We build small mobile robots and sell them through dealers to warehouses and light factories.
Their staff push goods racks by hand; we need a low robot that drives under a rack, lifts it and carries it to a workstation.

1. We expect to build 400 a year.
2. It carries 300 kg. The load's centre of mass may lie 100 mm to a side and 50 mm to the front or rear of the robot's middle, and up to 900 mm above the floor.
3. The racks exist. Their flat undersides are 360 mm above the floor, with 640 mm clear between the legs. The feet must rise at least 25 mm within 4 seconds, and the rack must stay up if power fails.
4. It must read the code label at the middle of each rack's underside and the codes on the floor.
5. It may be 800 mm long at most, must turn on the spot within an 850 mm circle, and may weigh 130 kg.
6. It travels at 1.3 m/s or more, indoors on dry concrete, with slopes of 2% and steps of 5 mm at floor joints.
7. One charge lasts eight hours, with a rack aboard about a third of the time. Our docks have two 48 V contacts, 60 mm apart and 66 mm above the floor.
8. People share the aisles. The robot must comply with ISO 3691-4, stop by itself before it reaches anyone, and have a stop button at each end. No gap within the robot may close below 25 mm on a finger (ISO 13854).
9. A dealer's fitter must reach the battery plugs and the control fuse without dismantling the lift, and be able to screw locating pieces to the carrying surface.
10. We are a sheet-metal and machining shop. We can't run large injection moulds, and two fitters assemble every robot.

## Design

**What the rack and the floor ask**

The rack weighs 300 × 9.81 = 2,943 N. At 100 mm to one side it tilts the lift with 294 N·m. I budget 100 kg for the robot, so 400 kg moves when laden.

A start at 0.5 m/s² up a 2% slope needs 200 N to accelerate, 78 N for the slope and about 59 N for rolling: 337 N in all. With 160 mm wheels that is 13.5 N·m at each of two.

Below, x runs across the body, y rearward from the wheel axle, and z up from the floor.

**Main choices**

| Question | Chosen | Rejected, and why |
|---|---|---|
| Steering | Two driven wheels at mid length | A steered wheel at one end with a fixed axle near the other: the body sweeps about 1.2 m |
| Grip | Wheel and rear caster share a rocker | Sprung wheels between fixed casters: stopping 400 kg at 0.8 m/s² with friction 0.3 needs 1,067 N on the wheels, more than the empty robot's 981 N |
| Lift | Two ball screws, front and rear | A scissor with 400 mm arms folded to 50 mm starts against 2,943 / tan 7.2° = 23 kN; a central column blocks the rack camera |

**Keeping the driven wheels on the floor**

The body stands on three pins: one in each rocker and one in a swinging front axle. A rocker's pin lies 170 mm behind the wheel and 74 mm ahead of its caster, so 74/244 = 30% of the pin's load goes to the wheel. Grip therefore grows with the rack. A spring on the rocker's nose, compressed 25 mm at 7.4 N/mm, adds 185 N there. I estimate 360 N on each wheel empty and 660 N laden.

Setting the rockers' pins far back also moves the rear tipping line back, which a high rack needs. The price is a narrow front: 50 mm ahead of the axle, the triangle between the pins is only 95 mm wide to each side, less than the rack's 100 mm offset. The robot's own weight and two rubber buffers over the front axle make up for that.

**Fitting the drive between the rack's legs**

Each wheel has a 400 W servo motor of 1.27 N·m and a 15:1 planetary gearbox. That gives 18 N·m rated after losses and 54 at peak, against 13.5 needed with the rack centred. With it 100 mm to a side, the nearer wheel takes 337 × (237 + 75) / 474 = 222 N, or 17.7 N·m, for the few seconds of a start. At 3,000 rpm the wheel would run at 1.68 m/s; the safety controls hold the robot to 1.5.

The gearbox reaches into the hub, so the floor's load acts over its nose and not out beyond it. Both motors lie on the axle line with brake and encoder behind them, and end 39 mm from the centre. The floor camera looks down through the 78 mm between them.

**Lifting level with an off-centre rack**

With the load 50 mm forward, the front screw carries 294/444 of it, 1.95 kN. Four 25 mm rods in long ball bushings take the tilt: 74 N·m each if shared evenly, or 97 if the front pair takes its 66%. Such a bushing bears about 150.

One toothed belt keeps the 20 × 5 screws in step. A second brings power from a 200 W motor through 10:1 overall, for 6 kN rated at 25 mm/s. The motor's 1.3 N·m brake holds the rack, which asks about 0.25 N·m there.

The space between the modules stays open for battery, motor and cameras. The rack camera looks up through a 134 × 226 mm window in the plate.

**Materials and processes at 400 a year**

| Pieces | Material | Process | What it asks of the shape |
|---|---|---|---|
| Base, bridges, side members | S235 | Laser-cut, bent, welded | Both lift seats are milled in one set-up after welding |
| Rockers, front axle, lift blocks and heads | 6061-T6 | Milled | One rocker serves both sides |
| Lifting plate, 10 mm | 6061-T6 | Laser-cut, routed, tapped | Flat, with sunk screw heads |
| Pivot pins; bushes | 42CrMo4; phosphor bronze | Turned | Pins slide out for service |
| Wheels | 6061-T6 hub, TPU tread | Turned; moulded on | Knurled rim |
| Shells, decks, fascias | ABS, 3 mm | Vacuum formed, routed | Draft; one shell shape serves both ends |
| Wheel arch trims | ABS | Injection moulded | Small quarter rings |
| Bumpers | EPDM | Compression moulded | Open at the back |
| Battery cradle, mudguards, well cover | DC01 | Laser-cut, bent | Single sheets |

Motors, gearboxes, screws, bushings, casters, belts, battery and safety devices are bought.

**Stopping among people**

A safety laser scanner stands on the top plate, with its head above the front deck, and an obstacle sensor looks out below it. Laden, the robot brakes at 0.8 m/s². From 1.5 m/s on the level it needs 1.5²/1.6 + 0.15 = 1.6 m, inside a 2.0 m field. The motors do the braking; the brakes hold at standstill and act if the ramp fails. In reverse the fields are muted, speed is held to 0.3 m/s and the rear bumper guards.

**Cables, assembly and service**

Nothing electric rides on the lift. Motor leads have bends that take up the rockers' swing; the other long runs lie in clips. Each half shell has slack leads, so it can be drawn off and unplugged.

The fitters build up the welded frame in this order: front axle, drive units, charging switchgear, lift modules, belts, other electrics, top plate, battery, wheels, covers and lifting plate. Each lift module and drive unit is a bench job.

A hatch under the plate's window opens onto the control fuse and the battery's three plugs. The charging plug is at the front like the others, though its leads come from the rear and run along the battery's left side: behind the battery it could be reached only with the plate and the well cover off. It lies at least 74 mm from the middle, clear of the rack camera and of the 64 mm hole that the camera looks through. To change the battery, the fitter removes the plate (twelve screws), the well cover and a strap.

**Check against the brief**

| Target | Verdict |
|---|---|
| 300 kg, off centre | To be tested. The front bridge is stressed to an estimated 150 of its 235 MPa. With the load's centre of mass 900 mm high and rearmost, the front casters should lift at about 1.6 m/s²; the brakes give 1.2 |
| Fit under the rack | Met: 342 mm high and 540 wide, leaving 18 mm above and 50 at each side |
| Feet up 25 mm in 4 s | Met: 408 − 360 = 48 mm; the 66 mm stroke takes 2.6 s plus ramps |
| Rack stays up without power | Met while the belts are whole: the brake holds through them, and ball screws run backwards. The rear screw needs its own spring-applied brake, for more than 0.25 × 10 = 2.5 N·m, which also closes if a belt breaks in mid-lift; room for it has to be worked out |
| Code reading | To be tested; both cameras have a clear view |
| Length, turning circle | Met: 725 mm of 800 and 772 mm of 850 |
| 130 kg | To be weighed. The pieces add up to about 110 kg without the harness, over my budget |
| 1.3 m/s, 2% slope | Speed met: 1.5 m/s. Slope to be tested: with an off-centre rack one wheel needs all of its rated 18 N·m, and the other has little grip to spare. In a stop downhill that one needs 339 × 162 / 474 = 116 N from about 290 N of load, friction 0.4 and not 0.3: a gentler ramp and a longer field have to be worked out |
| 5 mm steps | To be tested. The travel is there, but the front buffers are stiff (600 N/mm), so an empty robot may lift one front caster: their stiffness has to be worked out. Stopped against a joint, a laden robot needs a run-up: the front casters ask about 0.58 × 1,300 = 750 N, and the wheels grip 2 × 660 × 0.3 = 396 |
| Eight hours | To be tested. 960 Wh allows 120 W on average; electronics take about 72, the second scanner will add 4, and laden cruising takes 88 more before losses, empty cruising 22. Non-stop driving asks 76 + 88/3 + 22 × 2/3 = 120 W, with nothing left for losses: it needs a larger battery, unless the buyer, still to be asked, confirms enough pauses |
| Docks | Position met: contacts 60 mm apart, 66 mm high. They lie 6 mm behind the rear bumper's furthest point, so the dock's reach is to be tested |
| ISO 3691-4, stopping for people | Missed in reverse, where it stops only on touch, at 0.3 m/s or less. Forward, the scanner's plane lies above 251 mm and misses the standard's 200 mm body lying on the floor; the obstacle sensor at 168 mm must become a safety-rated one. Forward travel, turning on the spot and the standard are to be tested; the contact strips end part-way round the body's corners. A second safety scanner has to watch the rear, live in reverse and in turns; its place, and a field that still lets the robot dock, have to be worked out |
| Stop button at each end | Met: one in each fascia, 119 mm up |
| 25 mm finger gap | Missed over the wheels, where the arch's gap closes from 12 to 3 mm as a wheel rises. The skirts' steel keeps 25. Over the scanner the plate keeps 29 mm in work and 27 at the stop; a robot 330 mm high would keep only 17 and 15. Everything fixed round the treads must stand 25 + 9 = 34 mm from them at rest, in front and behind as well as above, plus what the rubber stops give. That leaves less shell, and the safety relay ahead of the right wheel needs a new place |
| Dealer access | Met: the hatch reaches the fuse and all three of the battery's plugs |
| Locating pieces | Met: 36 M5 threads in the plate |
| 400 a year, no large injection moulds | Met by the processes above; assembly time is to be tested |

The model below still lacks six corrections: the rear screw's brake, the second safety scanner, the safety-rated obstacle sensor, the room round the wheels, the gentler ramp with its longer field, and the front buffers' stiffness. Unless the buyer confirms enough pauses, it needs a larger battery too. No robot may go to a dealer until all of these are made.

design.py (build123d, millimetres) builds the pieces and their assembly, and ends with product, the parts list, where each made piece names the folder of its shop programs. Its other words: bodies: what moves as one, the first standing still; joins: how the copies of a body hold; joints: a tree, each at 0 in the pose drawn; stops: copies that meet at the end of a range; couples: gears, screws, belts and cables; rolls: how it runs on the floor; springs: their two ends; cables: drawn only; order: each copy with the way it comes from, and how far; show: about six seconds of the product at work; along: threaded on before the wire is fixed; bends: pressed aside as the other moves; carries: the load of its use; yearly: how many are made in a year; spec: the ratings, loads, sizes and flows of such a product; drives: what moves each axis; tools: tool points with their payload. Part 1 of 4:

FILE: design.py
"""Latent lifting mobile robot: two driven wheels, each on a sprung rocker with a rear caster, two front casters on a swing axle, and a plate on two ball screws.
x runs across the body (the left wheel is at +x), the scanner's end is toward -y."""
import functools
import math

from build123d import *


# ---- Covers: vacuum-formed ABS. An outline is (half width, half length, radius of the end, radius of the corners).
WALL, SEAM, BOND, EDGE_R, SHOULDER_R = 3, 0.5, 0.1, 3, 6
SHELL_Z0, SHELL_Z1 = 48.5, 219
SHELL = (246, 344, 490, 75)  # at the top edge
SIDE_DRAFT, END_DRAFT = 3, 1.5
SHELL_OPENING = (222, 333, 479, 54)  # inside the top flange
MOUTH, MOUTH_R = ((224, 88), (204, 191)), 5  # half width and top of the two steps of the opening behind the fascia
ARCH_Z, ARCH_R = 87, 85  # the arch leaves room for the wheel to rise
SWAGE_Z, SWAGE_RISE, SWAGE_OUT, SWAGE_Y = 67, 5, 2, (110, 200)
TRIM_R, TRIM_Z0, TRIM_THICK = 95, 73, (1.2, 4.2)
DECK_Z0, DECK_Z1, CREST_R = 219.3, 251, 4
DECK_TOP = (241, 322, 490, 75)
BROW_FOOT_X, BROW_X, BROW_Y = 168, 116, 338  # the steeper middle of the deck's front
FACET_X = (182, 172)  # a three-cornered facet leads from each end of the brow back to the chamfer: where it ends, at the foot and at the top
STEP_X, STEP_Y, STEP_DEPTH, STEP_RUN = 108, 296, 4, 6  # the shallow step round the scanner
WELL = {-1: (152, 260, 4000, 14), 1: (152, 288, 390, 14)}  # the well of the lift, front and rear
WELL_OPENING = {-1: (132, 246, 4000, 12), 1: (132, 279, 390, 12)}
WELL_DRAFT = 5
FASCIA_X, FASCIA_Z1, FASCIA_R = (247, 240.5), 198, 12  # half width at the foot and at the top; the height goes into the router's 150 mm jaws
LAP = WALL + BOND
FASCIA_ROWS = [(36, 6, 6), (82, 6, 6), (87, 2.5, 6), (151, 5.6, 5.6), (190, 6.6, 6.6), (195, LAP, LAP), (212, LAP, LAP)]  # height; how far the middle and the cheeks stand off the shell
SCOOP_X, CHEEK_ANGLES = 178, (34, 45)
SLOT_L, SLOT_H, SLOT_Z = 388, 25, 167.5
SLIT_H, SLIT_Z = 3, 184.5  # the fine line of the status light, over the slot, is as wide as the cutter
LENS_L, LENS_H, LENS_T, LENS_Z = 400, 38, 3, 170
RECESS_X, RECESS_Z, RECESS_L, RECESS_H, RECESS_DEPTH, RECESS_DRAFT = 108, 119, 100, 57, 17, 22
STOP_U, SELECTOR_U, PANEL_HOLE, SELECTOR_HOLE = 19, -20, 22.3, 16.2  # IEC 60947-5-1 panel holes
SCREEN_HOLE, SCREEN_U, RELEASE_U = (45, 22.2), -10, 28  # IEC 61554, 48 x 24, beside the brake release
BUMPERS = {-1: ((261, 364, 530, 74), 200), 1: ((258, 361, 500, 86), 288)}  # outline and where it ends, front and rear
BUMPER_Z0, BUMPER_H = 28, 20
SWITCH_STRIP, STRIP_X = (8, 4), {-1: 245, 1: 224}  # height and depth of the contact strip in the bumper, and how far it runs to each side
BUMPER_HOLLOW, BUMPER_RIB = (14, 6.5), (4, 0.3)  # height and depth; the rib's height and its gap to the strip

# ---- Lifting plate
PLATE, PLATE_TOP, PLATE_T = (245, 341, 540, 72), 342, 10  # at the lower stop the plate is still 27 mm above the scanner
WINDOW = (134, 226, 8)
LIFT_MID, LIFT_PITCH = 22, 444
LIFT_Y = (LIFT_MID - LIFT_PITCH / 2, LIFT_MID + LIFT_PITCH / 2)
PLATE_BOLTS = [(x, y) for x in (-94, 0, 94) for y in (-16.5, 16.5)]
PLATE_CBORE = (15, 5.5)
SKIRT_X, SKIRT_L, SKIRT_H, SKIRT_T, SKIRT_RETURNS, SKIRT_FLANGE = 145, 388, 92, 2, (54, 16), 25
LIP_T, FINGER_GAP = 2, 25  # the skirt is faced with soft rubber, and its steel stays this far above the deck (ISO 13854)
SKIRT_SCREWS = [(158, y) for y in (-134, 0, 134)]
FIXTURE_HOLES = sorted({(i * x, j * y) for x, y in [(230, 0), (230, 110), (230, 221), (159, 304), (59, 324), (78, 0), (78, 110), (29, 118), (79, 221), (144, 200)] for i in (1, -1) for j in (1, -1)})  # M5
PLATE_Z0 = PLATE_TOP - PLATE_T

# ---- Frame, welded from S235
BASE_Z0, BASE_T = 27, 8
BASE_Z1 = BASE_Z0 + BASE_T
RAIL_H, RAIL_T, NOTCH_Y = 20, 4, 88
SIDE_X, SIDE_T, SIDE_STEP_Y, SIDE_FLANGE_X, SIDE_FLANGE_Y = 165, 5, 177, 218, 255
SIDE_Y = {-1: 280, 1: 304}  # the ends of the side members, front and rear
SIDE_OUT = SIDE_X + SIDE_T
MOTOR_WINDOW = (84, 134)  # width, top
BRIDGE_Z0, BRIDGE_T, BRIDGE_R, BRIDGE_CORNER, BELT_WINDOW, WINDOW_RELIEF = 90, 8, 10, 6, 84, 10
BRIDGE_Z1 = BRIDGE_Z0 + BRIDGE_T
BRIDGE_Y = {-1: (144, 241), 1: (168, SIDE_Y[1])}  # riser and far edge, front and rear
REAR_RISER_X = 150  # leaves room to ream the rockers' pivots
SEAT_DEPTH, SEAT_MARGIN = 1, 3  # the seats of both lift blocks are milled in one set-up after welding
TONGUE = {-1: (50, 288), 1: (40, 327)}  # half width and end, front and rear
TOP_Z0, TOP_T = 212, 4
TOP_Z1 = TOP_Z0 + TOP_T
TOP_PLATE, TOP_OPENING, TRAY_OPENING = (239, 337, 483, 68), (226, -148, 192, 8), (332, 88, 4)  # opening: width, from, to, corner
LUG, LUG_Y = (30, 23, 5), 205  # behind the shell's lower edge: length, height, thickness
LEDGE, LEDGE_SCREW_Y = (16, 60, 5), 20  # under each end of the tray
TOP_SCREWS = [(s * 208, y) for s in (1, -1) for y in (-230, -40, 40, 230)]
SHELL_SCREWS = [(s * 231, -y) for s in (1, -1) for y in (40, 200)]
DECK_SCREWS = [(s * 139, y) for s in (1, -1) for y in (58, 225)]
CASTER_X, CASTER_Y = 154, 244
CASTERS = [(s * CASTER_X, e * CASTER_Y) for e in (-1, 1) for s in (1, -1)]
CASTER_BOLT_X = 31
CASTER_BOLTS = [(s * CASTER_BOLT_X, y) for s in (-1, 1) for y in (-20, 20)]
CASTER_HOLE, CASTER_D, CASTER_H, CASTER_W, CASTER_TRAIL, CASTER_PLATE = 130, 75, 98, 40, 22, (76, 60, 4)
CASTER_PAD_T, CASTER_PAD_X = 8, CASTER_BOLT_X + 8
PAD_NOTCH_X, PAD_NOTCH_Y, PAD_NOTCH_Z = 112, (CASTER_Y - 36, CASTER_Y + 36), 120  # room for the casters' pads to swing
SERVICE_HOLE, CAMERA_HOLE, CAMERA_WINDOW, DRIVER_HOLE = 80, 64, (76, 3), 12

# ---- Drive wheels
WHEEL_D, WHEEL_W, WHEEL_X0, TREAD_T, TREAD_R, TREAD_CROWN = 160, 40, 217, 7, 4, 0.5
AXLE_Z = WHEEL_D / 2
HUB_D, HUB_ROOM, HUB_WEB, HUB_DISH = WHEEL_D - 2 * TREAD_T, 104, (28, 36), 70
FLANGE_PCD, FLANGE_PILOT = 50, 31.5  # ISO 9409-1-50-4-M6 circle and pilot, with six bolts
CAP_D, CAP_FACE_D, CAP_H, CAP_RIM, CAP_PCD, CAP_ROOM, CAP_SPIGOT = 141, 131, 9, 2, 118, (62, 4), 2
GUARD_X, GUARD_Y, GUARD_Z, GUARD_T, GUARD_FOOT_Y, GUARD_GAP = 215, 84, 174, 1.5, 100, 3  # the inside of the mudguard, its feet, and its gap to the shell
GUARD_SLOT, GUARD_SCREWS = (80, 128), [(k * 94, 16) for k in (1, -1)]  # width and top of the slot for the gearbox

# ---- Running gear: the body stands on three pins, one in each rocker and one in the front axle, so all six wheels follow the floor.
# Each rocker has the wheel at one end and a rear caster at the other. The pivot lies far back, to keep the front casters down, and passes a third of its load to the wheel; a spring adds 260 N.
# A wheel carries 360 N empty and 660 N laden. In a stop with the rack at its worst place the light one keeps 290 N, and is asked for 85 N of grip; a caster takes 2000 N at most, of its rated 2450.
# The front casters would lift at 1.6 m/s2 with the rack at its highest and rearmost; a laden start is held to 0.5 m/s2, and the brakes give 1.2.
PIVOT_Y, PIVOT_Z, ROCKER_BUMP, ROCKER_DROOP = 170, 62, 3, 1.5  # degrees; each axle can take a step of 10 mm
ROCKER_X, ROCKER_T, ROCKER_WEB, ROCKER_R, ROCKER_POCKET, ROCKER_BLEND = 192, 40, 12, 50, 93, 12
TAIL_Z0, TAIL_Z1, TAIL_END = CASTER_H + CASTER_PAD_T, AXLE_Z + ROCKER_R, CASTER_Y + CASTER_PLATE[1] / 2
ROCKER_ARM = [(0, 44), (184, 44, 18), (202, TAIL_Z0, ROCKER_BLEND), (TAIL_END, TAIL_Z0, 2), (TAIL_END, TAIL_Z1, 2), (190, TAIL_Z1, 20), (110, 88, 30), (0, 116)]  # y, z, radius
NOSE_Y, NOSE_Z0, NOSE_Z1, NOSE_BLEND = -85, 49, 61, 6.5  # the spring stands on the rocker's nose
SPRING_Y, SPRING_D, SPRING_WIRE, SPRING_COILS, SPRING_FREE, SPRING_L = -70, 30, 3.2, 7.5, 80, 55  # 7.4 N/mm: 185 N as fitted, 140 to 280 N over the swing
SEAT_T, SEAT_BORE, SEAT_SPIGOT, SEAT_PILOT, SEAT_PRESS, SPRING_ROD_L = 3, 11, (23, 6), (16, 4), 0.05, 130
SPRING_Z = NOSE_Z1 + SEAT_T
TAIL_BOLTS = [(s * (ROCKER_X - CASTER_X - CASTER_BOLT_X), y) for s in (-1, 1) for _, y in CASTER_BOLTS[:2]]  # the inner pair also holds the caster
GEARBOX_D, GEARBOX_FLANGE, GEARBOX_PCD, GEARBOX_BACK = 70, (92, 8), 82, 22
GEARBOX_X = ROCKER_X - ROCKER_WEB / 2
GEARBOX_NOSE = WHEEL_X0 + HUB_WEB[0] - GEARBOX_X
MOTOR_SQUARE, DRIVE_MOTOR_L, LIFT_MOTOR_L, BRAKE_L, ENCODER_L = 60, 75, 56, 32, 18
PIN_D, PIN_PLAY, PIN_L, PIN_SPIGOT, PIN_GROOVE = 15, 0.08, 72, (12, 4.8), (12, 8)
BUSH_D, BUSH_PRESS, BUSH_L, BUSH_FLANGE = 19, 0.06, 15, (26, 1.8)  # pressing closes the bore by 0.04
PIVOT_GAP = ROCKER_X - ROCKER_T / 2 - SIDE_OUT  # at each face of a rocker, for the flange of its bush
STAND_T, STAND_TOP, STAND_END, STAND_BOLT, STAND_SET_SCREW = 20, 20, 31, 22, 12
STAND_MID = ROCKER_T + 2 * PIVOT_GAP + STAND_T / 2  # along the pin
# The front axle is as thick as a rocker, and swings on the same pin, bushes and stand. Two buffers centre it; its pads stop on the side members.
AXLE_POST, AXLE_POST_Y, AXLE_POST_NOTCH, AXLE_SWING = (100, 5), 242, (40, 6), 1.5  # 8 mm from one caster to the other
AXLE_HALF = [(72, 44, 12), (88, TAIL_Z0, ROCKER_BLEND), (158, TAIL_Z0, 2), (158, TAIL_Z1, 2), (70, TAIL_Z1, 8), (56, 86, ROCKER_BLEND)]  # x, z, radius
AXLE_Y = AXLE_POST_Y + PIVOT_GAP + ROCKER_T / 2
AXLE_PAD_X, AXLE_BOLTS = 98, [(106, -10), (106, 10), (CASTER_X - CASTER_BOLT_X, 0)]  # x, and y from the axle's middle; the last also holds the caster
AXLE_STOP_Z = TAIL_Z0 + SIDE_OUT * math.tan(math.radians(AXLE_SWING))
AXLE_NOTCH_R = 10  # in the side members, which the axle's buffers twist; it runs out at the edge of the pads
AXLE_NOTCH_Y = CASTER_Y - CASTER_PLATE[1] / 2 - AXLE_NOTCH_R
BUFFER_D, BUFFER_H, TAB, TAB_REACH, AXLE_BUFFER_Y = 30, 15, (40, 34, 8), ROCKER_X - SIDE_OUT, 262
ROCKER_STOPS = [(0, -ROCKER_BUMP), (CASTER_Y, ROCKER_DROOP)]  # a buffer over the wheel and one over the tail: y, and the angle at which it is met

# ---- Lift: two modules, each a ball screw between two guide rods
LIFT_DOWN, LIFT_UP, LEAD = 2, 68, 5
ROD_X, ROD_D, ROD_SEAT = 62, 25, 4
BLOCK, BLOCK_BOLTS, BLOCK_CBORE = (186, 76, 33, 10), [(x, y) for x in (-26, 26) for y in (-29, 29)], 11
DOWEL, DOWEL_PLAY, DOWELS = (6, 16), 0.1, [(k * 13, -k * 32) for k in (1, -1)]
BLOCK_Z0 = BRIDGE_Z1 - SEAT_DEPTH
BLOCK_Z1 = BLOCK_Z0 + BLOCK[2]
BEARING, BEARING_Z, SHOULDER_D = (15, 35, 11), 106, 30  # 7202
COVER_D, COVER_T, COVER_PCD, COVER_BORE, COVER_GAP, COVER_CBORE = 58, 8, 47, 22, 0.5, (8, 5)
COVER_SPIGOT = BLOCK_Z1 - BEARING_Z - 2 * BEARING[2]
# Triple-length bushings bear about 150 N m each; the rated load, 100 mm to one side, asks 74.
BUSHING_D, BUSHING_L, BUSHING_PILOT, BUSHING_FLANGE, BUSHING_PCD = 45, 165, 8, (58, 8), 60
SCREW_D, SCREW_Z0, SCREW_Z1, JOURNAL_PRESS = 20, 31, 266, 0.01
NUT_Z, NUT_D, NUT_L, NUT_FLANGE, NUT_PCD = 150, 36, 42, (58, 44, 10), 47  # DIN 69051
HEAD = (220, 54, 20, 10)
HEAD_Z0 = PLATE_Z0 - HEAD[2]
TUBE_D, TUBE_BORE, TUBE_Z0, FLAG_Z = 60, 24, NUT_Z + NUT_FLANGE[2], 187
RING_D, RING_T, COLLAR_T, SLEEVE_D, SHROUD_BORE = 36, 3, 6, 50, 46
ROD_Z0 = BLOCK_Z1 - BUSHING_PILOT - LIFT_UP - RING_T
ROD_L = HEAD_Z0 + ROD_SEAT - ROD_Z0
SLEEVE_Z0 = BLOCK_Z1 - BUSHING_PILOT + BUSHING_L + LIFT_DOWN + RING_T
SHROUD_L = SLEEVE_Z0 + LIFT_UP - (TOP_Z1 - 1)  # it never leaves the top plate, so no gap opens and shuts
BELT_PITCH, BELT_W, BELT_BACK, BIG_TEETH, SMALL_TEETH, PULLEY_W, SPACER_D = 5, 15, 1.7, 40, 20, 21, 21  # HTD 5M
PULLEY_Z = (BEARING_Z - 3 * PULLEY_W, BEARING_Z - 2 * PULLEY_W)
LIFT_MOTOR_Y, LIFT_GEARBOX_L = LIFT_Y[0] + 104, 62
# Round the bare pulleys the 1100 mm belt has 12 mm to spare. The roller, drawn at mid throw, makes its path 1101 mm, and can set it from 1097 to 1106.
ROLLER_D, ROLLER_Y, ROLLER_PUSH, ROLLER_THROW, IDLER_Y = 40, 125, 33, 6, 60  # the idler keeps the belt out of the floor camera's view
SADDLE_X, SADDLE_FOOT_X, SADDLE_W, SADDLE_T, SADDLE_BOLTS = 50, 80, 76, 3, [(x, y) for x in (-68, 68) for y in (-22, 22)]
SERVO_PILOT, SERVO_PCD = 50, 70  # IEC 60072 flange of the 60 mm servo frame
SWITCH_PLATE, SWITCH_SCREW_Z, SWITCH_OUT = (30, 166, 3), (108, 122), 2  # the switches are set 1 mm off the flag, half their range
SWITCH_Z = (FLAG_Z - LIFT_DOWN - 2, FLAG_Z + LIFT_UP + 2)  # each trips on the edge of the flag, 2 mm before the stop

# ---- Electrics
SCANNER_SOCKETS = [(-12, 0), (12, 0)]
SCANNER_Y, SCANNER_BODY, SCANNER_HEAD, SCANNER_SCREWS = -299, (78, 60, 38), (46, 49), [(x, y) for x in (-30, 30) for y in (-21, 21)]
SCANNER_BOW = (2, 3)  # the arched front of its body: how far the middle stands out, and the corners back
SENSOR, SENSOR_BOLT_X, BRACKET, BRACKET_BOLT_Y = (80, 24, 46), 22, (64, 24, 80, 2), 14  # bracket: width, foot, height, thickness
BATTERY, BATTERY_Y, BATTERY_Z, BATTERY_PLAY = (220, 116, 180), 104, 69, 1
CRADLE_T, CRADLE_X, CRADLE_FOOT_X, CRADLE_LEG, CRADLE_LIP, CRADLE_TAB = 2, 114, 138, 72, 16, (46, 14)  # tabs: from the middle, width
CRADLE_BOLTS = [(x, y) for x in (-128, 128) for y in (-26, 26)]
STRAP_W, STRAP_T, STRAP_X, STRAP_FOOT_X, STRAP_BOLT_X, PAD_T = 40, 1.5, BATTERY[0] / 2 + BATTERY_PLAY, 130, 123, 2
HOOD_X, HOOD_Y, HOOD_H, HOOD_T, HOOD_SCREWS = 114, (-150, 194), 56, 1.5, [(s * STRAP_BOLT_X, y) for s in (1, -1) for y in (-120, 165)]
HATCH, HATCH_OPENING, HATCH_SCREWS, CLINCH_HOLE = (126, 184, 8), (96, 168, 8), [(x, y) for x in (-56, 56) for y in (-60, 60)], 5.4
VENT, VENT_Y, VENT_Z = (24, 6), range(-126, 70, 14), 32
TRAY_Z, TRAY_T, TRAY_X, TRAY_W, TRAY_SCREW_X = 140, 3, 162, 82, 156
CAMERA_EARS = 32
BOARD, BOARD_X, BOARD_HOLES, STANDOFF_L = (104, 76, 1.6), 98, [(x, y) for x in (-48, 48) for y in (-34, 34)], 8
BOX_EARS, BOX_EAR_T, INNER_BOX_Z, FRONT_BOX_Y, REAR_BOX_Y = 60, 4, 163, -110, 110
COMPUTER_AT, OVER_ROCKER, CONTACTORS_AT, CONTACTOR_EARS = (-208, 152), (105, 171), [(-258, 152), (-212, 152)], 33  # outside the side members: y, z
RESISTOR_AT, RESISTOR_HOLES = (-130, 186), [(-9.15, -9.9), (9.15, 9.9)]
DIN_AT, DIN_L, DIN_EARS, RELAY, MONITOR, CLAMP_W = (-210, -138), 76, 18, (45, 100, 120), (17.5, 90, 120), 6  # the safety relay stands on the base, ahead of the mudguard
DOCK_CONTACTOR_AT, CHARGE_FUSES_AT = (200, 163), [(250, 155), (272, 155)]  # inside the left side member: y, z
FUSE_X, FUSE_EARS = -35, 28
CABLE_PORTS, CABLE_PORT_D = [(-20, 182), (20, 182)], 28  # through the side members: y, z
LEAD_HOLE, STRIP_LEAD_X = 8, 84
CLIPS_TOP_ALONG = [(124, y) for y in (-228, -168, 72, 136, 200, 260)] + [(-124, y) for y in (-228, -168)]
CLIPS_TOP_ACROSS = [(x, -256) for x in (-84, 0)] + [(x, 300) for x in (-84, 0, 84)]
CLIPS_FLANGE = [(192, -80), (-207, -60), (-207, 204)]
CLIPS_BASE = [(x, -322) for x in (-44, 44)]
CONTROLLER_SOCKETS = {"supply": (-38, 32), "lower switch": (-26, 32), "upper switch": (-14, 32), "lift driver": (2, 32), "rear light": (18, 32), "dock contactor": (31, 32), "sounder": (-46, 16),
                      "right driver": (-27, -32), "left driver": (-9, -32), "front light": (10, -32), "power key": (26, -32), "safety relay": (42, -17), "computer": (42, 0), "screen": (42, 16)}
POWER_SOCKETS = {"inlet": (-38, 0), "right driver": (34, -27), "left driver": (34, -9), "lift driver": (34, 9), "chopper": (34, 27)}
CHARGE_Y, CHARGE_Z, CHARGE_POST, CHARGE_BLOCK, CHARGE_X, CHARGE_BOLT_X = 320, 66, (130, 5), (124, 26, 25), 30, 52
CONTACT_HEAD, CONTACT_FLATS, CONTACT_SUNK, CONTACT_NECK, CONTACT_THREAD_L, CONTACT_PLAY = (20, 8), 16, 3, (8, 8), 10, 0.2
TERMINAL_T, TERMINAL_POCKET, SOCKET_NUT_ROOM = 1, (16, 8), 24  # the pocket: width, and how far it runs below the contact
SOUNDER_Y, SOUNDER_EARS, ANTENNAS = 307, 27, [(s * 180, 272) for s in (1, -1)]

# ---- Metric threads: pitch, clearance hole, counterbore
PITCH = {3: 0.5, 4: 0.7, 5: 0.8, 6: 1.0, 8: 1.25, 10: 1.5}
CLEAR = {3: 3.4, 4: 4.5, 5: 5.5, 6: 6.6, 8: 9, 10: 11}
CBORE = {5: 10, 6: 11, 8: 15, 10: 18}
CAP_HEAD = {3: (5.5, 2.5), 4: (7, 3), 5: (8.5, 4), 6: (10, 5), 8: (13, 6), 10: (16, 8)}  # ISO 4762: head, key
BUTTON_HEAD = {4: (7.6, 2.2, 2.5), 5: (9.5, 2.75, 3), 8: (14, 4.4, 5), 10: (17.5, 5.5, 6)}  # ISO 7380: head, height, key
LEAD_IN = 0.5
UP, DOWN = (0, 0, 1), (0, 0, -1)
ON_BASE, HANGING = (Align.CENTER, Align.CENTER, Align.MIN), (Align.CENTER, Align.CENTER, Align.MAX)


# ======== Helpers
def sin(degrees):
    return math.sin(math.radians(degrees))


def cos(degrees):
    return math.cos(math.radians(degrees))


def tan(degrees):
    return math.tan(math.radians(degrees))


def ring_of(pcd, count, first=0):
    return [(pcd / 2 * cos(first + 360 * k / count), pcd / 2 * sin(first + 360 * k / count)) for k in range(count)]


def facing(point, way, x_way=None):
    """A place whose z points along way."""
    return Location(Plane(point, x_dir=x_way, z_dir=way))


def level(points, z, way=UP, shift=(0, 0)):
    return [facing((x + shift[0], y + shift[1], z), way, (1, 0, 0)) for x, y in points]


def holes(places, d, depth):
    """Holes that run in from each place, against its z."""
    with Locations(*places):
        Cylinder(d / 2, depth, align=HANGING, mode=Mode.SUBTRACT)


def tapped(places, size, depth):
    """Blind threads, with the core hole three pitches deeper."""
    holes(places, size, depth)
    holes(places, size - PITCH[size], depth + 3 * PITCH[size])


def post(d, z0, z1, at=((0, 0),), mode=Mode.ADD):
    with Locations(*[(x, y, z0) for x, y in at]):
        Cylinder(d / 2, z1 - z0, align=ON_BASE, mode=mode)


def block(x0, x1, y0, y1, z0, z1, mode=Mode.ADD):
    with Locations(((x0 + x1) / 2, (y0 + y1) / 2, (z0 + z1) / 2)):
        Box(abs(x1 - x0), abs(y1 - y0), abs(z1 - z0), mode=mode)


def rounded(length, width, r, z=0, at=(0, 0)):
    with BuildSketch(Plane.XY.offset(z)) as sketch:
        with Locations(at):
            RectangleRounded(length, width, r)
    return sketch.sketch


def polygon(points, plane=Plane.XY):
    """A sketch through corners (u, v) or (u, v, radius)."""
    with BuildSketch(plane) as sketch:
        with BuildLine():
            Polyline(*[p[:2] for p in points], close=True)
        make_face()
        for p in points:
            if len(p) > 2:
                fillet(sketch.vertices().sort_by_distance((p[0], p[1], 0))[0], p[2])
    return sketch.sketch


def turned(profile):
    """The half section (radius, z) of a round piece, to be revolved about z."""
    return polygon(profile, Plane.XZ)


def bent(path, t, r, plane):
    """The section of a sheet of thickness t that lies to the left of path, with square bends of inner radius r."""
    ways = [(Vector(b) - Vector(a)).normalized() for a, b in zip(path, path[1:])]
    lefts = [Vector(-w.Y, w.X) * t for w in ways]
    near, far = [path[0]], [tuple(Vector(path[0]) + lefts[0])[:2]]
    for k, p in enumerate(path[1:-1]):
        turns_left = ways[k].cross(ways[k + 1]).Z > 0
        near.append((*p, r + t if turns_left else r))
        far.append((*tuple(Vector(p) + lefts[k] + lefts[k + 1])[:2], r if turns_left else r + t))
    return polygon([*near, path[-1], tuple(Vector(path[-1]) + lefts[-1])[:2], *far[::-1]], plane)


def hat(top_x, foot_x, height, t, r):
    """The section across x of a bracket that stands on two feet; top_x and height are taken inside."""
    return bent([(-foot_x, 0), (-top_x, 0), (-top_x, height), (top_x, height), (top_x, 0), (foot_x, 0)], t, r, Plane.XZ)


def grown(outline, by):
    return tuple(size + by for size in outline)


def corner(outline):
    """The centre of an outline's corner arc, and the angle from the y axis at which it meets the arc of the end."""
    w, l, end_r, r = outline
    angle = math.degrees(math.asin((w - r) / (end_r - r)))
    return w - r, l - end_r + (end_r - r) * cos(angle), angle


def on_corner(outline, angle, out=0):
    x, y, _ = corner(outline)
    return x + (outline[3] + out) * sin(angle), y + (outline[3] + out) * cos(angle)


def on_end(outline, angle, out=0):
    _, l, end_r, _ = outline
    return (end_r + out) * sin(angle), l - end_r + (end_r + out) * cos(angle)


def plan(outline, z=0):
    """Straight sides, arched ends and round corners."""
    _, _, end_r, r = outline
    (w, y), (xt, yt) = on_corner(outline, 90), on_corner(outline, corner(outline)[2])
    with BuildSketch(Plane.XY.offset(z)) as sketch:
        with BuildLine():
            for k in (1, -1):
                Line((k * w, -k * y), (k * w, k * y))
                RadiusArc((k * w, k * y), (k * xt, k * yt), -r)
                RadiusArc((k * xt, k * yt), (-k * xt, k * yt), -end_r)
                RadiusArc((-k * xt, k * yt), (-k * w, k * y), -r)
        make_face()
    return sketch.sketch


def nose(points, back, z):
    """A section of the front end. points run from the middle out to one side, and each pair of steps is an arc; it is closed at y = back."""
    line = [(-x, -y) for x, y in points[:0:-1]] + [(x, -y) for x, y in points[1:]]
    line.insert(len(points) - 1, (0, -points[0][1]))
    with BuildSketch(Plane.XY.offset(z)) as sketch:
        with BuildLine():
            for k in range(0, len(line) - 2, 2):
                ThreePointArc(*line[k:k + 3])
            Polyline(line[-1], (line[-1][0], back), (line[0][0], back), line[0])
        make_face()
    return sketch.sketch


def shell_at(z, out=0):
    w, l, end_r, r = SHELL
    return grown((w + (SHELL_Z1 - z) * tan(SIDE_DRAFT), l + (SHELL_Z1 - z) * tan(END_DRAFT), end_r, r), out)


RAIL = shell_at(SHELL_Z0)


# ======== Covers
def swage_section(side, y, out, inset):
    x = lambda z, by: side * (shell_at(z)[0] + by - inset)
    return polygon([(x(30, -9), 30), (x(30, out), 30), (x(SWAGE_Z, out), SWAGE_Z - inset * 0.2), (x(SWAGE_Z + 2 * SWAGE_RISE, out - 2 * SWAGE_OUT), SWAGE_Z + 2 * SWAGE_RISE - inset * 0.2),
                    (x(SWAGE_Z + 2 * SWAGE_RISE, -9), SWAGE_Z + 2 * SWAGE_RISE - inset * 0.2)], Plane.XZ.offset(-y))


@functools.cache
def shell_body(inset):
    """Both halves of the shell as one solid; set in by the wall, it is the forming tool."""
    with BuildPart() as body:
        loft([plan(shell_at(z, -inset), z) for z in (36 - inset, SHELL_Z1 - inset)], ruled=True)
        fillet(body.edges().group_by(Axis.Z)[-1], SHOULDER_R - inset)
        for side in (1, -1):
            loft([swage_section(side, y, out, inset) for y, out in [(-SWAGE_Y[1], -0.5), (-SWAGE_Y[0], SWAGE_OUT), (SWAGE_Y[0], SWAGE_OUT), (SWAGE_Y[1], -0.5)]], ruled=True)
    return body.part


def arch_sketch():
    with BuildSketch(Plane.YZ) as sketch:
        with Locations((0, ARCH_Z / 2 - 30)):
            SlotCenterToCenter(ARCH_Z + 60, 2 * ARCH_R, rotation=90)
    return sketch.sketch


def mouth_sketch():
    (wide, step), (narrow, top) = MOUTH
    half = [(wide, 0), (wide, step, MOUTH_R), (narrow, step), (narrow, top, MOUTH_R)]
    return polygon(half + [(-p[0], *p[1:]) for p in half[::-1]], Plane.XZ)


def make_shell():
    with BuildPart() as shell:
        add(shell_body(0))
        add(shell_body(WALL), mode=Mode.SUBTRACT)
        block(-300, 300, -400, -SEAM, SHELL_Z0, SHELL_Z1 + 1, Mode.INTERSECT)
        extrude(plan(SHELL_OPENING, SHELL_Z1 - 2 * WALL), 3 * WALL, mode=Mode.SUBTRACT)
        extrude(mouth_sketch(), 400, dir=(0, -1, 0), mode=Mode.SUBTRACT)
        extrude(arch_sketch(), 300, both=True, mode=Mode.SUBTRACT)
        holes(level(SHELL_SCREWS, SHELL_Z1), CLEAR[5], WALL)  # oversize for M4: the plastic grows in the heat
    return shell.part


def arch_trim(hand):
    """A quarter of the ring round a wheel, flat on its back; y is up."""
    thin, thick = TRIM_THICK
    with BuildPart() as trim:
        revolve(turned([(ARCH_R, 0), (TRIM_R, 0), (TRIM_R - 0.1, thin), (ARCH_R + 2, thick), (ARCH_R + 0.2, thick)]), Axis.Z)
        loft([polygon([(hand * (SEAM + d), TRIM_Z0 - ARCH_Z + d), (hand * 120, TRIM_Z0 - ARCH_Z + d), (hand * 120, 120), (hand * (SEAM + d), 120)], Plane.XY.offset(z)) for z, d in ((-1, -0.03), (9, 0.27))],
             ruled=True, mode=Mode.INTERSECT)
    return trim.part


def make_arch_trim_left():
    return arch_trim(-1)


def make_arch_trim_right():
    with BuildPart() as trim:
        add(mirror(arch_trim(-1), Plane.YZ, mode=Mode.PRIVATE))
    return trim.part


def deck_section(end, z, inset):
    """The deck's chamfer at height z. In front its middle is steeper, and stands out as a brow under the scanner."""
    foot, share = shell_at(SHELL_Z1), (z - DECK_Z0) / (DECK_Z1 - DECK_Z0)
    rows = []
    low_marks = (BROW_FOOT_X - inset, FACET_X[0])
    for outline, marks in ((foot, low_marks), (DECK_TOP, (BROW_X - inset, FACET_X[1]) if end < 0 else low_marks)):
        joint, (brow, facet) = corner(outline)[2], (math.degrees(math.asin(x / outline[2])) for x in marks)
        out = BROW_Y - outline[1] if outline is DECK_TOP and end < 0 else 0
        angles = [0, brow, (brow + facet) / 2, facet, (facet + joint) / 2, joint, (joint + 90) / 2, 90]
        rows.append([(on_end(outline, a, by) if a < joint else on_corner(outline, a), a) for a, by in zip(angles, (out, out, out / 2, 0, 0, 0, 0, 0))])
    points = []
    for (low, a), (high, b) in zip(*rows):
        way = Vector(sin((a + b) / 2), cos((a + b) / 2))
        lean = (Vector(low) - Vector(high)).dot(way) / (DECK_Z1 - DECK_Z0)
        points.append(tuple(Vector(low) + (Vector(high) - Vector(low)) * share - way * inset * math.hypot(1, lean))[:2])
    return nose(points, 40, z)


@functools.cache
def deck_body(end, inset):
    """A deck half as a solid, its far end toward -y; set in by the wall, it is the forming tool."""
    top, floor = DECK_Z1 - inset, TOP_Z1 + WALL - inset
    with BuildPart() as body:
        loft([deck_section(end, z, inset) for z in (TOP_Z1 - 2 - inset, top)], ruled=True)
        if end < 0:
            spread = lambda z: (z - (top - STEP_DEPTH)) * STEP_RUN / STEP_DEPTH + inset * 0.3
            loft([rounded(2 * (STEP_X - STEP_RUN + spread(z)), 100 + 2 * spread(z), 8 + spread(z), z, (0, -STEP_Y - STEP_RUN - 50)) for z in (top - STEP_DEPTH, top + 1)], ruled=True, mode=Mode.SUBTRACT)
        if not inset:
            crest = [e for e in body.edges() if e.bounding_box().min.Z > top - STEP_DEPTH - 0.1 and e.center().Y < 39]
            flanks = [e for f in body.faces() if f.bounding_box().size.Z > 20 for e in f.edges()]
            fillet([e for e in crest if e in flanks], CREST_R)
        loft([plan(grown(WELL[end], inset - (DECK_Z1 - z) * tan(WELL_DRAFT)), z) for z in (floor, top + 1)], ruled=True, mode=Mode.SUBTRACT)
        rim = lambda z: [e for e in body.edges() if abs(e.center().Z - z) < 0.01 and abs(e.center().X) < WELL[end][0] + 5 and -WELL[end][1] - 5 < e.center().Y < 39]
        fillet(rim(floor), EDGE_R + inset)
        if not inset:
            fillet(rim(top), EDGE_R)
    return body.part


def deck(end):
    with BuildPart() as half:
        add(deck_body(end, 0))
        add(deck_body(end, WALL), mode=Mode.SUBTRACT)
        block(-300, 300, -400, -SEAM, TOP_Z1 - 1, DECK_Z1 + 1, Mode.INTERSECT)
        with BuildSketch(Plane.XY.offset(DECK_Z0)) as below_skirt:
            Rectangle(600, 800)
            RectangleRounded(2 * WELL[end][0] + 30, 2 * WELL[end][1] + 30, 60, mode=Mode.SUBTRACT)
        extrude(below_skirt.sketch, -10, mode=Mode.SUBTRACT)
        extrude(plan(WELL_OPENING[end], TOP_Z1 - 1), 10, mode=Mode.SUBTRACT)
        if end < 0:
            extrude(scanner_opening(), 20, mode=Mode.SUBTRACT)
        holes(level([(x, -y) for x, y in DECK_SCREWS], TOP_Z1 + WALL), CLEAR[5], WALL)
    return half.part


def scanner_plan(out, z, y=0):
    """The scanner's body, or a line that runs out beyond it."""
    (length, width, _), (crown, back) = SCANNER_BODY, SCANNER_BOW
    x, half = length / 2 + out, width / 2 + out
    with BuildSketch(Plane.XY.offset(z)) as sketch:
        with BuildLine():
            Polyline((x, y + back - half), (x, y + half), (-x, y + half), (-x, y + back - half))
            ThreePointArc((-x, y + back - half), (0, y - crown - half), (x, y + back - half))
        make_face()
        fillet(sketch.vertices(), 5 + out)
    return sketch.sketch


def scanner_opening():
    return scanner_plan(1.5, DECK_Z1 - 12, SCANNER_Y)


def make_front_deck():
    return deck(-1)


def make_rear_deck():
    return deck(1)


def fascia_section(z, middle, cheek, inset):
    outline = shell_at(z, -inset)
    joint, scoop = corner(outline)[2], math.degrees(math.asin(SCOOP_X / SHELL[2]))
    a, b = CHEEK_ANGLES
    return nose([on_end(outline, 0, middle), on_end(outline, scoop, middle), on_end(outline, (scoop + joint) / 2, (middle + cheek) / 2), on_corner(outline, joint, cheek),
                 on_corner(outline, (joint + a) / 2, cheek), on_corner(outline, a, cheek), on_corner(outline, (a + b) / 2, (cheek + LAP) / 2), on_corner(outline, b, LAP),
                 on_corner(outline, (b + 88) / 2, LAP), on_corner(outline, 88, LAP)], -215 + inset, z)


def recess_plane(side):
    """The floor of an oval recess, square to the fascia."""
    angle = side * math.degrees(math.asin(RECESS_X / SHELL[2]))
    x, y = on_end(shell_at(RECESS_Z), angle, 4 - RECESS_DEPTH)
    return Plane((x, -y, RECESS_Z), x_dir=(cos(angle), sin(angle), 0), z_dir=(sin(angle), -cos(angle), 0))


def recess_section(side, height, inset):
    by = (height - RECESS_DEPTH) * tan(RECESS_DRAFT) + inset / cos(RECESS_DRAFT)
    with BuildSketch(recess_plane(side).offset(height)) as sketch:
        SlotOverall(RECESS_L + 2 * by, RECESS_H + 2 * by)
    return sketch.sketch


@functools.cache
def fascia_body(end, inset):
    """A fascia as a solid, facing -y; set in by the wall, it is the forming tool. The rear one has a second recess, for the screen and the brake release."""
    rows = [(z + inset * lift, middle, cheek) for (z, middle, cheek), lift in zip(FASCIA_ROWS, (-1, -0.3, -0.3, 0, -0.3, -0.3, 1))]
    with BuildPart() as body:
        loft([fascia_section(*row, inset) for row in rows], ruled=True)
        for side in (1,) if end < 0 else (1, -1):
            floor = recess_plane(side)
            loft([recess_section(side, h, inset) for h in (-inset, RECESS_DEPTH + 6)], ruled=True, mode=Mode.SUBTRACT)
            heights = lambda e: [floor.to_local_coords(e @ t).Z for t in (0, 0.5, 1)]
            near = lambda: [e for e in body.edges() if (e @ 0.5 - floor.origin).length < RECESS_L / 2 + 8 and e.length < RECESS_L + 5]
            fillet([e for e in near() if min(heights(e)) > RECESS_DEPTH / 2], SHOULDER_R - inset)
            fillet([e for e in near() if max(heights(e)) < 0.01 - inset], EDGE_R + inset)
    return body.part


def fascia_outline():
    foot, top = FASCIA_X
    return polygon([(-foot, SHELL_Z0), (foot, SHELL_Z0), (top, FASCIA_Z1, FASCIA_R), (-top, FASCIA_Z1, FASCIA_R)], Plane.XZ)


def slot_sketch(high=SLOT_H, z=SLOT_Z):
    with BuildSketch(Plane.XZ) as sketch:
        with Locations((0, z)):
            SlotOverall(SLOT_L, high)
    return sketch.sketch


def charge_notch():
    x, z = CHARGE_BLOCK[0] / 2 + 2, CHARGE_Z + CHARGE_BLOCK[1] / 2 + 2
    return polygon([(-x, 20), (x, 20), (x, z, 5), (-x, z, 5)], Plane.XZ)


def screen_opening():
    """Cut along y, like the other openings, through the slanted floor of its recess."""
    floor, (width, high) = recess_plane(-1), SCREEN_HOLE
    middle = floor.from_local_coords((SCREEN_U, 0, -WALL / 2))
    with BuildSketch(Plane.XZ) as sketch:
        with Locations((middle.X, middle.Z)):
            RectangleRounded(width * floor.x_dir.X + WALL * abs(floor.x_dir.Y), high, 3.2)
    return sketch.sketch


def control_place(u, side=1):
    return Location(recess_plane(side)) * Pos(u, 0, 0)


def fascia(end):
    with BuildPart() as panel:
        add(fascia_body(end, 0))
        add(fascia_body(end, WALL), mode=Mode.SUBTRACT)
        extrude(fascia_outline(), 400, dir=(0, -1, 0), mode=Mode.INTERSECT)
        extrude(slot_sketch(), 400, dir=(0, -1, 0), mode=Mode.SUBTRACT)
        extrude(slot_sketch(SLIT_H, SLIT_Z), 400, dir=(0, -1, 0), mode=Mode.SUBTRACT)
        holes([control_place(STOP_U) * Pos(0, 0, 1)], PANEL_HOLE, WALL + 2)
        holes([control_place(SELECTOR_U) * Pos(0, 0, 1)], SELECTOR_HOLE, WALL + 2)
        if end > 0:
            extrude(charge_notch(), 400, dir=(0, -1, 0), mode=Mode.SUBTRACT)
            extrude(screen_opening(), 400, dir=(0, -1, 0), mode=Mode.SUBTRACT)
            holes([control_place(RELEASE_U, -1) * Pos(0, 0, 1)], SELECTOR_HOLE, WALL + 2)
    return panel.part


def make_front_fascia():
    return fascia(-1)


def make_rear_fascia():
    return fascia(1)


LENS_R = SHELL[2] + 6 - WALL - 0.05
LENS_CENTRE_Y = SHELL[2] - shell_at(SLOT_Z)[1]


def arc_strip(r, t, length, height):
    """A strip that is bent about z, its outer face at radius r toward -y."""
    angle = 2 * math.degrees(math.asin(length / 2 / r))
    with BuildPart() as strip:
        revolve(polygon([(r - t, -height / 2), (r, -height / 2), (r, height / 2), (r - t, height / 2)], Plane.XZ.rotated((0, 0, -90 - angle / 2))), Axis.Z, angle)
    return strip.part


def make_lens():
    return arc_strip(LENS_R, LENS_T, LENS_L, LENS_H)


@functools.cache
def bumper_body(end):
    with BuildPart() as body:
        extrude(plan(BUMPERS[end][0], BUMPER_Z0), BUMPER_H)
        fillet(body.edges().filter_by(Plane.XY), BUMPER_H / 2 - 1)
    return body.part


STRIP_Z = BUMPER_Z0 + BUMPER_H / 2


def round_rail(out, height, mode=Mode.ADD):
    """All that lies within out of the rail, at the bumper's middle height."""
    extrude(plan(grown(RAIL, out), STRIP_Z), height / 2, both=True, mode=mode)


@functools.cache
def bumper_hollow(end):
    """Leaves two thin lips on the rail, so that about 160 N brings the rib between them down on the contact strip."""
    (height, depth), (rib, gap) = BUMPER_HOLLOW, BUMPER_RIB
    with BuildPart() as hollow:
        round_rail(depth, height)
        round_rail(depth, rib, Mode.SUBTRACT)
        round_rail(BOND + SWITCH_STRIP[1] + gap, rib)
        block(-STRIP_X[end] - 3, STRIP_X[end] + 3, -400, 0, 0, 100, Mode.INTERSECT)
    return hollow.part


def bumper(end):
    with BuildPart() as strip:
        add(bumper_body(end))
        round_rail(BOND, 2 * BUMPER_H, Mode.SUBTRACT)
        add(bumper_hollow(end), mode=Mode.SUBTRACT)
        block(-300, 300, -400, -BUMPERS[end][1], 0, 100, Mode.INTERSECT)
    return strip.part


def make_front_bumper():
    return bumper(-1)


def make_rear_bumper():
    return bumper(1)


# ======== Frame. Its pieces are drawn in the robot's own frame.
def pitch_r(teeth):
    return teeth * BELT_PITCH / (2 * math.pi)


def pulley_r(teeth):
    return pitch_r(teeth) - 0.57  # HTD 5M: the cords lie this far outside the pulley


ROLLER_X = pulley_r(BIG_TEETH) + BELT_BACK - ROLLER_PUSH + ROLLER_D / 2
IDLER_AT = (pitch_r(BIG_TEETH) - pitch_r(SMALL_TEETH), IDLER_Y)
STAND_BOLTS = [(s * (SIDE_OUT + STAND_MID), PIVOT_Y + k * STAND_BOLT) for s in (1, -1) for k in (1, -1)] + [(k * STAND_BOLT, -AXLE_POST_Y - STAND_MID) for k in (1, -1)]
SPRING_RODS = [(s * ROCKER_X, SPRING_Y) for s in (1, -1)]
GUARD_THREADS = [(s * (GUARD_X + out), y) for s in (1, -1) for y, out in GUARD_SCREWS]
DIN_SCREWS = [(DIN_AT[0] + k * DIN_EARS, DIN_AT[1]) for k in (1, -1)]
BASE_THREADS = {8: STAND_BOLTS + SPRING_RODS + [(ROLLER_X, ROLLER_Y + ROLLER_THROW)], 6: [IDLER_AT] + [(x, y + LIFT_MOTOR_Y) for x, y in SADDLE_BOLTS],
                5: [(x, y + BATTERY_Y) for x, y in CRADLE_BOLTS], 4: DIN_SCREWS + GUARD_THREADS}


def make_base_plate():
    with BuildPart() as base:
        extrude(plan(grown(RAIL, -RAIL_T), BASE_Z0), BASE_T)
        for s in (1, -1):
            extrude(polygon([(s * SIDE_OUT, -NOTCH_Y + 30, 8), (s * 212, -NOTCH_Y + 30, 4), (s * 212, -NOTCH_Y + 6, 4), (s * 300, -NOTCH_Y + 6), (s * 300, NOTCH_Y - 6), (s * SIDE_OUT, NOTCH_Y - 6, 8)]),
                    BASE_Z1, dir=UP, mode=Mode.SUBTRACT)
        holes(level(CASTERS, BASE_Z1), CASTER_HOLE, BASE_T)
        holes(level([(0, y) for y in LIFT_Y], BASE_Z1), SERVICE_HOLE, BASE_T)
        holes(level([(0, 0)], BASE_Z1), CAMERA_HOLE, BASE_T)
        for size, points in BASE_THREADS.items():
            holes(level(points, BASE_Z1), size, BASE_T)
    return base.part


def make_camera_window():
    """Closes the hole that a camera looks through."""
    with BuildPart() as window:
        post(CAMERA_WINDOW[0], 0, CAMERA_WINDOW[1])
    return window.part


def make_shell_lug():
    """Stands on the base inside the rail, and takes a knock on the shell's side; y is up."""
    length, high, t = LUG
    with BuildPart() as lug:
        extrude(polygon([(-length / 2, 0), (length / 2, 0), (length / 2, high, 4), (-length / 2, high, 4)]), t)
    return lug.part


LEDGE_SCREWS = [(TRAY_SCREW_X - SIDE_X, k * LEDGE_SCREW_Y) for k in (1, -1)]


def make_tray_ledge():
    """Its edge at x = 0 is welded to a side member."""
    width, length, t = LEDGE
    with BuildPart() as ledge:
        extrude(polygon([(0, -length / 2), (0, length / 2), (-width, length / 2, 4), (-width, -length / 2, 4)]), t, dir=UP)
        holes(level(LEDGE_SCREWS, t), 4, t)
    return ledge.part


STRIP_LEAD = facing((STRIP_LEAD_X, -RAIL[1], STRIP_Z), (0, -1, 0))


def make_skirt_rail():
    """The black band under the shell: a flat bar from one wheel round the end to the other."""
    with BuildPart() as rail:
        extrude(plan(RAIL, BASE_Z0), RAIL_H)
        extrude(plan(grown(RAIL, -RAIL_T), BASE_Z0), RAIL_H, mode=Mode.SUBTRACT)
        block(-300, 300, -400, -ARCH_R, 0, 100, Mode.INTERSECT)
        holes([STRIP_LEAD], LEAD_HOLE, 5 * RAIL_T)  # for the lead of the contact strip
    return rail.part


def bridge_threads(end):
    small = [(s * SOUNDER_EARS, SOUNDER_Y) for s in (1, -1)] if end > 0 else [(s * SENSOR_BOLT_X, BRACKET_BOLT_Y - TONGUE[-1][1]) for s in (1, -1)]
    return {8: [(x, y + LIFT_Y[end > 0]) for x, y in BLOCK_BOLTS], 4: small}


def block_seat(end):
    length, width, _, r = BLOCK
    return rounded(length + 2 * SEAT_MARGIN, width + 2 * SEAT_MARGIN, r + SEAT_MARGIN, BLOCK_Z0, (0, LIFT_Y[end > 0]))


def dowel_places(end, z):
    return level(DOWELS, z, shift=(0, LIFT_Y[end > 0]))

def bent_bridge(end):
    """Its riser stands on the base. It is notched for the casters' pads, and its tongue lies on a post."""
    (riser, far), (tongue_x, tongue_y), r = BRIDGE_Y[end], TONGUE[end], BRIDGE_CORNER
    lift, (near_notch, far_notch), past_bend = LIFT_Y[end > 0], PAD_NOTCH_Y, riser + BRIDGE_R + BRIDGE_T + 1
    path = [(end * riser, BASE_Z1), (end * riser, BRIDGE_Z1), (end * 400, BRIDGE_Z1)]
    if end < 0:
        half = [(SIDE_X, riser - 1), (SIDE_X, near_notch), (PAD_NOTCH_X, near_notch, r), (PAD_NOTCH_X, far, r)]
    else:
        half = [(REAR_RISER_X, riser - 1), (REAR_RISER_X, past_bend + r, r), (SIDE_X, past_bend + r), (SIDE_X, near_notch), (PAD_NOTCH_X, near_notch, r), (PAD_NOTCH_X, far_notch, r), (SIDE_X, far_notch), (SIDE_X, far)]
    half = [(x, end * y, *rest) for x, y, *rest in half + [(tongue_x, far, r), (tongue_x, tongue_y, 4)]]
    with BuildPart() as piece:
        extrude(bent(path[::-end], BRIDGE_T, BRIDGE_R, Plane.YZ), SIDE_X, both=True)
        extrude(polygon(half + [(-p[0], *p[1:]) for p in half[::-1]]), BRIDGE_Z1, dir=UP, mode=Mode.INTERSECT)
        block(-BELT_WINDOW / 2, BELT_WINDOW / 2, 0, end * past_bend, 0, BRIDGE_Z1, Mode.SUBTRACT)
        post(WINDOW_RELIEF, 0, BRIDGE_Z1, [(s * (BELT_WINDOW - WINDOW_RELIEF) / 2, end * past_bend) for s in (1, -1)], Mode.SUBTRACT)
        holes(level([(0, lift)], BRIDGE_Z1), SHOULDER_D, BRIDGE_T)
        holes(level([(s * ROD_X, lift) for s in (1, -1)], BRIDGE_Z1), RING_D + 6, BRIDGE_T)
    return piece.part


def bridge(end):
    """Carries a lift module, on a milled seat with two dowels."""
    with BuildPart() as piece:
        add(bent_bridge(end))
        extrude(block_seat(end), SEAT_DEPTH, mode=Mode.SUBTRACT)
        holes(dowel_places(end, BRIDGE_Z1), DOWEL[0], BRIDGE_T)
        for size, points in bridge_threads(end).items():
            holes(level(points, BRIDGE_Z1), size, BRIDGE_T)
    return piece.part


def make_axle_post():
    """Stands under the front bridge, astride the service hole, and holds the rear end of the front axle's pin; y is up."""
    (width, t), (notch, high), foot = AXLE_POST, AXLE_POST_NOTCH, BASE_Z1 - PIVOT_Z
    with BuildPart() as piece:
        block(-width / 2, width / 2, foot, BRIDGE_Z0 - PIVOT_Z, 0, t)
        extrude(rounded(notch, 2 * high, 3, 0, (0, foot)), t, mode=Mode.SUBTRACT)
        holes(level([(0, 0)], t), PIN_SPIGOT[0], t)
    return piece.part


def make_front_bridge():
    return bridge(-1)


def make_rear_bridge():
    return bridge(1)


def web_threads(side):
    """(y, z) in the web of a side member, by thread."""
    units = [(FRONT_BOX_Y, INNER_BOX_Z), (REAR_BOX_Y, INNER_BOX_Z), OVER_ROCKER] + [COMPUTER_AT] * (side > 0)
    boxes = [(y + k * BOX_EARS, z) for y, z in units for k in (1, -1)]
    ears = lambda places, reach: [(y, z + k * reach) for y, z in places for k in (1, -1)]
    if side > 0:
        return {4: boxes + ears([DOCK_CONTACTOR_AT], CONTACTOR_EARS), 3: ears(CHARGE_FUSES_AT, FUSE_EARS)}
    return {4: boxes + ears(CONTACTORS_AT, CONTACTOR_EARS), 3: [(RESISTOR_AT[0] - u, RESISTOR_AT[1] + v) for u, v in RESISTOR_HOLES]}


def flange_threads(side):
    return {5: [p for p in TOP_SCREWS if p[0] * side > 0]}


def on_web(side, points, x=SIDE_OUT, way=1):
    """Places on a side member; way 1 faces outward. Their y points up."""
    return [facing((side * x, y, z), (side * way, 0, 0), (0, side * way, 0)) for y, z in points]


def side_member(side):
    path = [(side * SIDE_X, BASE_Z1), (side * SIDE_X, TOP_Z0), (side * SIDE_FLANGE_X, TOP_Z0)]
    width, top = MOTOR_WINDOW
    (near_notch, far_notch), ear = PAD_NOTCH_Y, PIVOT_Y + 16  # the ear carries the pivot, above the sweep of the rear caster
    feet = {-1: [(SIDE_STEP_Y, BRIDGE_Z0, 6), (AXLE_NOTCH_Y, BRIDGE_Z0), (AXLE_NOTCH_Y, AXLE_STOP_Z, AXLE_NOTCH_R), (SIDE_Y[-1], AXLE_STOP_Z)],
            1: [(SIDE_STEP_Y, BASE_Z1 + 9), (ear, PIVOT_Z - 2), (ear, BRIDGE_Z0, 4), (near_notch, BRIDGE_Z0), (near_notch, PAD_NOTCH_Z, 6), (far_notch, PAD_NOTCH_Z, 6), (far_notch, BRIDGE_Z0), (SIDE_Y[1], BRIDGE_Z0)]}
    front, rear = ([(e * y, *rest) for y, *rest in [(width / 2, top, 12), (width / 2, BASE_Z1), (SIDE_STEP_Y, BASE_Z1), *feet[e], (SIDE_Y[e], 180, 10), (SIDE_FLANGE_Y, 196), (SIDE_FLANGE_Y, TOP_Z0 + 1)]] for e in (-1, 1))
    with BuildPart() as member:
        extrude(bent(path[::-side], SIDE_T, SIDE_T, Plane.XZ), SIDE_Y[1], both=True)
        extrude(polygon(rear + front[::-1], Plane.YZ), 300, both=True, mode=Mode.INTERSECT)
        holes(on_web(side, [(PIVOT_Y, PIVOT_Z)]), PIN_SPIGOT[0], SIDE_T)
        holes(on_web(side, CABLE_PORTS), CABLE_PORT_D, SIDE_T)
        if side < 0:
            holes(level(DIN_SCREWS[:1], TOP_Z0), DRIVER_HOLE, SIDE_T)
        for size, points in web_threads(side).items():
            holes(on_web(side, points), size, SIDE_T)
        for size, points in flange_threads(side).items():
            holes(level(points, TOP_Z0), size, SIDE_T)
    return member.part


def make_left_side_member():
    return side_member(1)


def make_right_side_member():
    return side_member(-1)


def make_buffer_tab():
    length, width, t = TAB
    inner = -TAB_REACH
    with BuildPart() as tab:
        extrude(polygon([(inner, -width / 2), (inner + length, -width / 2, 6), (inner + length, width / 2, 6), (inner, width / 2)]), t)
        holes(level([(0, 0)], t), 8, t)
    return tab.part


def make_charge_post():
    """Stands under the tongue of the rear bridge; z is the robot's y."""
    width, t = CHARGE_POST
    with BuildPart() as piece:
        block(-width / 2, width / 2, CHARGE_Z - BRIDGE_Z0, CHARGE_Z - BASE_Z1, 0, t)
        holes(level([(0, 0)], t), SOCKET_NUT_ROOM, t)
        holes(level([(s * CHARGE_BOLT_X, 0) for s in (1, -1)], t), 5, t)
    return piece.part


STRAP_SCREWS = [(s * STRAP_BOLT_X, BATTERY_Y) for s in (1, -1)]
TOP_THREADS = SHELL_SCREWS + DECK_SCREWS + [(x, -y) for x, y in SHELL_SCREWS + DECK_SCREWS] + STRAP_SCREWS + HOOD_SCREWS


def make_top_plate():
    """Battery, lift motor and electronics tray all lift out through its opening."""
    width, y0, y1, r = TOP_OPENING
    with BuildPart() as plate:
        extrude(plan(TOP_PLATE, TOP_Z0), TOP_T)
        extrude(rounded(width, y1 - y0, r, TOP_Z0, (0, (y0 + y1) / 2)), TOP_T, mode=Mode.SUBTRACT)
        extrude(rounded(*TRAY_OPENING, TOP_Z0), TOP_T, mode=Mode.SUBTRACT)
        block(-SWITCH_PLATE[0] / 2 - 3, SWITCH_PLATE[0] / 2 + 3, 0, LIFT_Y[1], TOP_Z0, TOP_Z1, Mode.SUBTRACT)
        holes(level([(0, y) for y in LIFT_Y], TOP_Z1), TUBE_D + 6, TOP_T)
        holes(level([(s * ROD_X, y) for s in (1, -1) for y in LIFT_Y], TOP_Z1), SLEEVE_D + 2, TOP_T)
        holes(level(TOP_SCREWS, TOP_Z1), CLEAR[6], TOP_T)  # oversize for M5: the frame is a weldment
        holes(level(SCANNER_SCREWS, TOP_Z1, shift=(0, SCANNER_Y)), CLEAR[4], TOP_T)
        holes(level(SCANNER_SOCKETS, TOP_Z1, shift=(0, SCANNER_Y)), 18, TOP_T)
        holes(level(ANTENNAS, TOP_Z1), LEAD_HOLE, TOP_T)
        holes(level(TOP_THREADS, TOP_Z1), 4, TOP_T)
    return plate.part


# ======== Drive wheels, rockers and front axle
def rocker_outline():
    """x runs back from the axle, and y up."""
    with BuildSketch() as sketch:
        Circle(ROCKER_R)
        add(polygon([(y, z - AXLE_Z, *r) for y, z, *r in ROCKER_ARM]))
        fillet([v for v in sketch.vertices() if v.X > 0 and abs(math.hypot(v.X, v.Y) - ROCKER_R) < 0.01], ROCKER_BLEND)
        add(polygon([(y, z - AXLE_Z, *r) for y, z, *r in [(NOSE_Y, NOSE_Z0, 2), (0, NOSE_Z0), (0, NOSE_Z1), (NOSE_Y, NOSE_Z1, 2)]]))
        fillet([v for v in sketch.vertices() if v.X < 0 and v.Y < 0 and abs(math.hypot(v.X, v.Y) - ROCKER_R) < 0.01], NOSE_BLEND)
    return sketch.sketch


GEARBOX_BOLTS, ROCKER_PIVOT, POCKET_DEPTH = ring_of(GEARBOX_PCD, 6), (PIVOT_Y, PIVOT_Z - AXLE_Z), (ROCKER_T - ROCKER_WEB) / 2
TAIL_THREADS = [facing((CASTER_Y + y, TAIL_Z0 - AXLE_Z, ROCKER_T / 2 + x), (0, -1, 0)) for x, y in TAIL_BOLTS]
NOSE_HOLE = facing((SPRING_Y, NOSE_Z1 - AXLE_Z, ROCKER_T / 2), (0, 1, 0))


def make_rocker():
    """Both faces are alike, so one rocker serves both sides."""
    with BuildPart() as rocker:
        extrude(rocker_outline(), ROCKER_T)
        holes(level([(0, 0)], ROCKER_T) + level([(0, 0)], 0, DOWN), ROCKER_POCKET, POCKET_DEPTH)
        holes(level([(0, 0)], ROCKER_T), GEARBOX_D, ROCKER_T)
        holes(level(GEARBOX_BOLTS, ROCKER_T - POCKET_DEPTH), 5, ROCKER_WEB)
        holes(level([ROCKER_PIVOT], ROCKER_T), BUSH_D, ROCKER_T)
        holes(TAIL_THREADS, 8, TAIL_Z1 - TAIL_Z0)
        holes([NOSE_HOLE], SEAT_PILOT[0], NOSE_Z1 - NOSE_Z0)
    return rocker.part


def make_wheel_spring():
    with BuildPart() as spring:
        post(SPRING_D, 0, SPRING_L)
        post(SPRING_D - 2 * SPRING_WIRE, 0, SPRING_L, mode=Mode.SUBTRACT)
    return spring.part


def make_spring_seat():
    """Its spigot centres the spring. The pilot, below z = 0, is pressed into the rocker's nose; on the upper seat it takes the washer and nut."""
    (spigot, high), (pilot, deep), c = SEAT_SPIGOT, SEAT_PILOT, LEAD_IN
    r, top = (pilot + SEAT_PRESS) / 2, SEAT_T + high
    with BuildPart() as seat:
        revolve(turned([(SEAT_BORE / 2, -deep), (r - c, -deep), (r, c - deep), (r, 0), (SPRING_D / 2, 0), (SPRING_D / 2, SEAT_T), (spigot / 2, SEAT_T), (spigot / 2, top - 2 * c), (spigot / 2 - 2 * c, top),
                        (SEAT_BORE / 2, top)]), Axis.Z)
    return seat.part


def axle_outline():
    """About the pin; y is up."""
    half = [(x, z - PIVOT_Z, r) for x, z, r in AXLE_HALF]
    return polygon(half + [(-x, y, r) for x, y, r in half[::-1]])
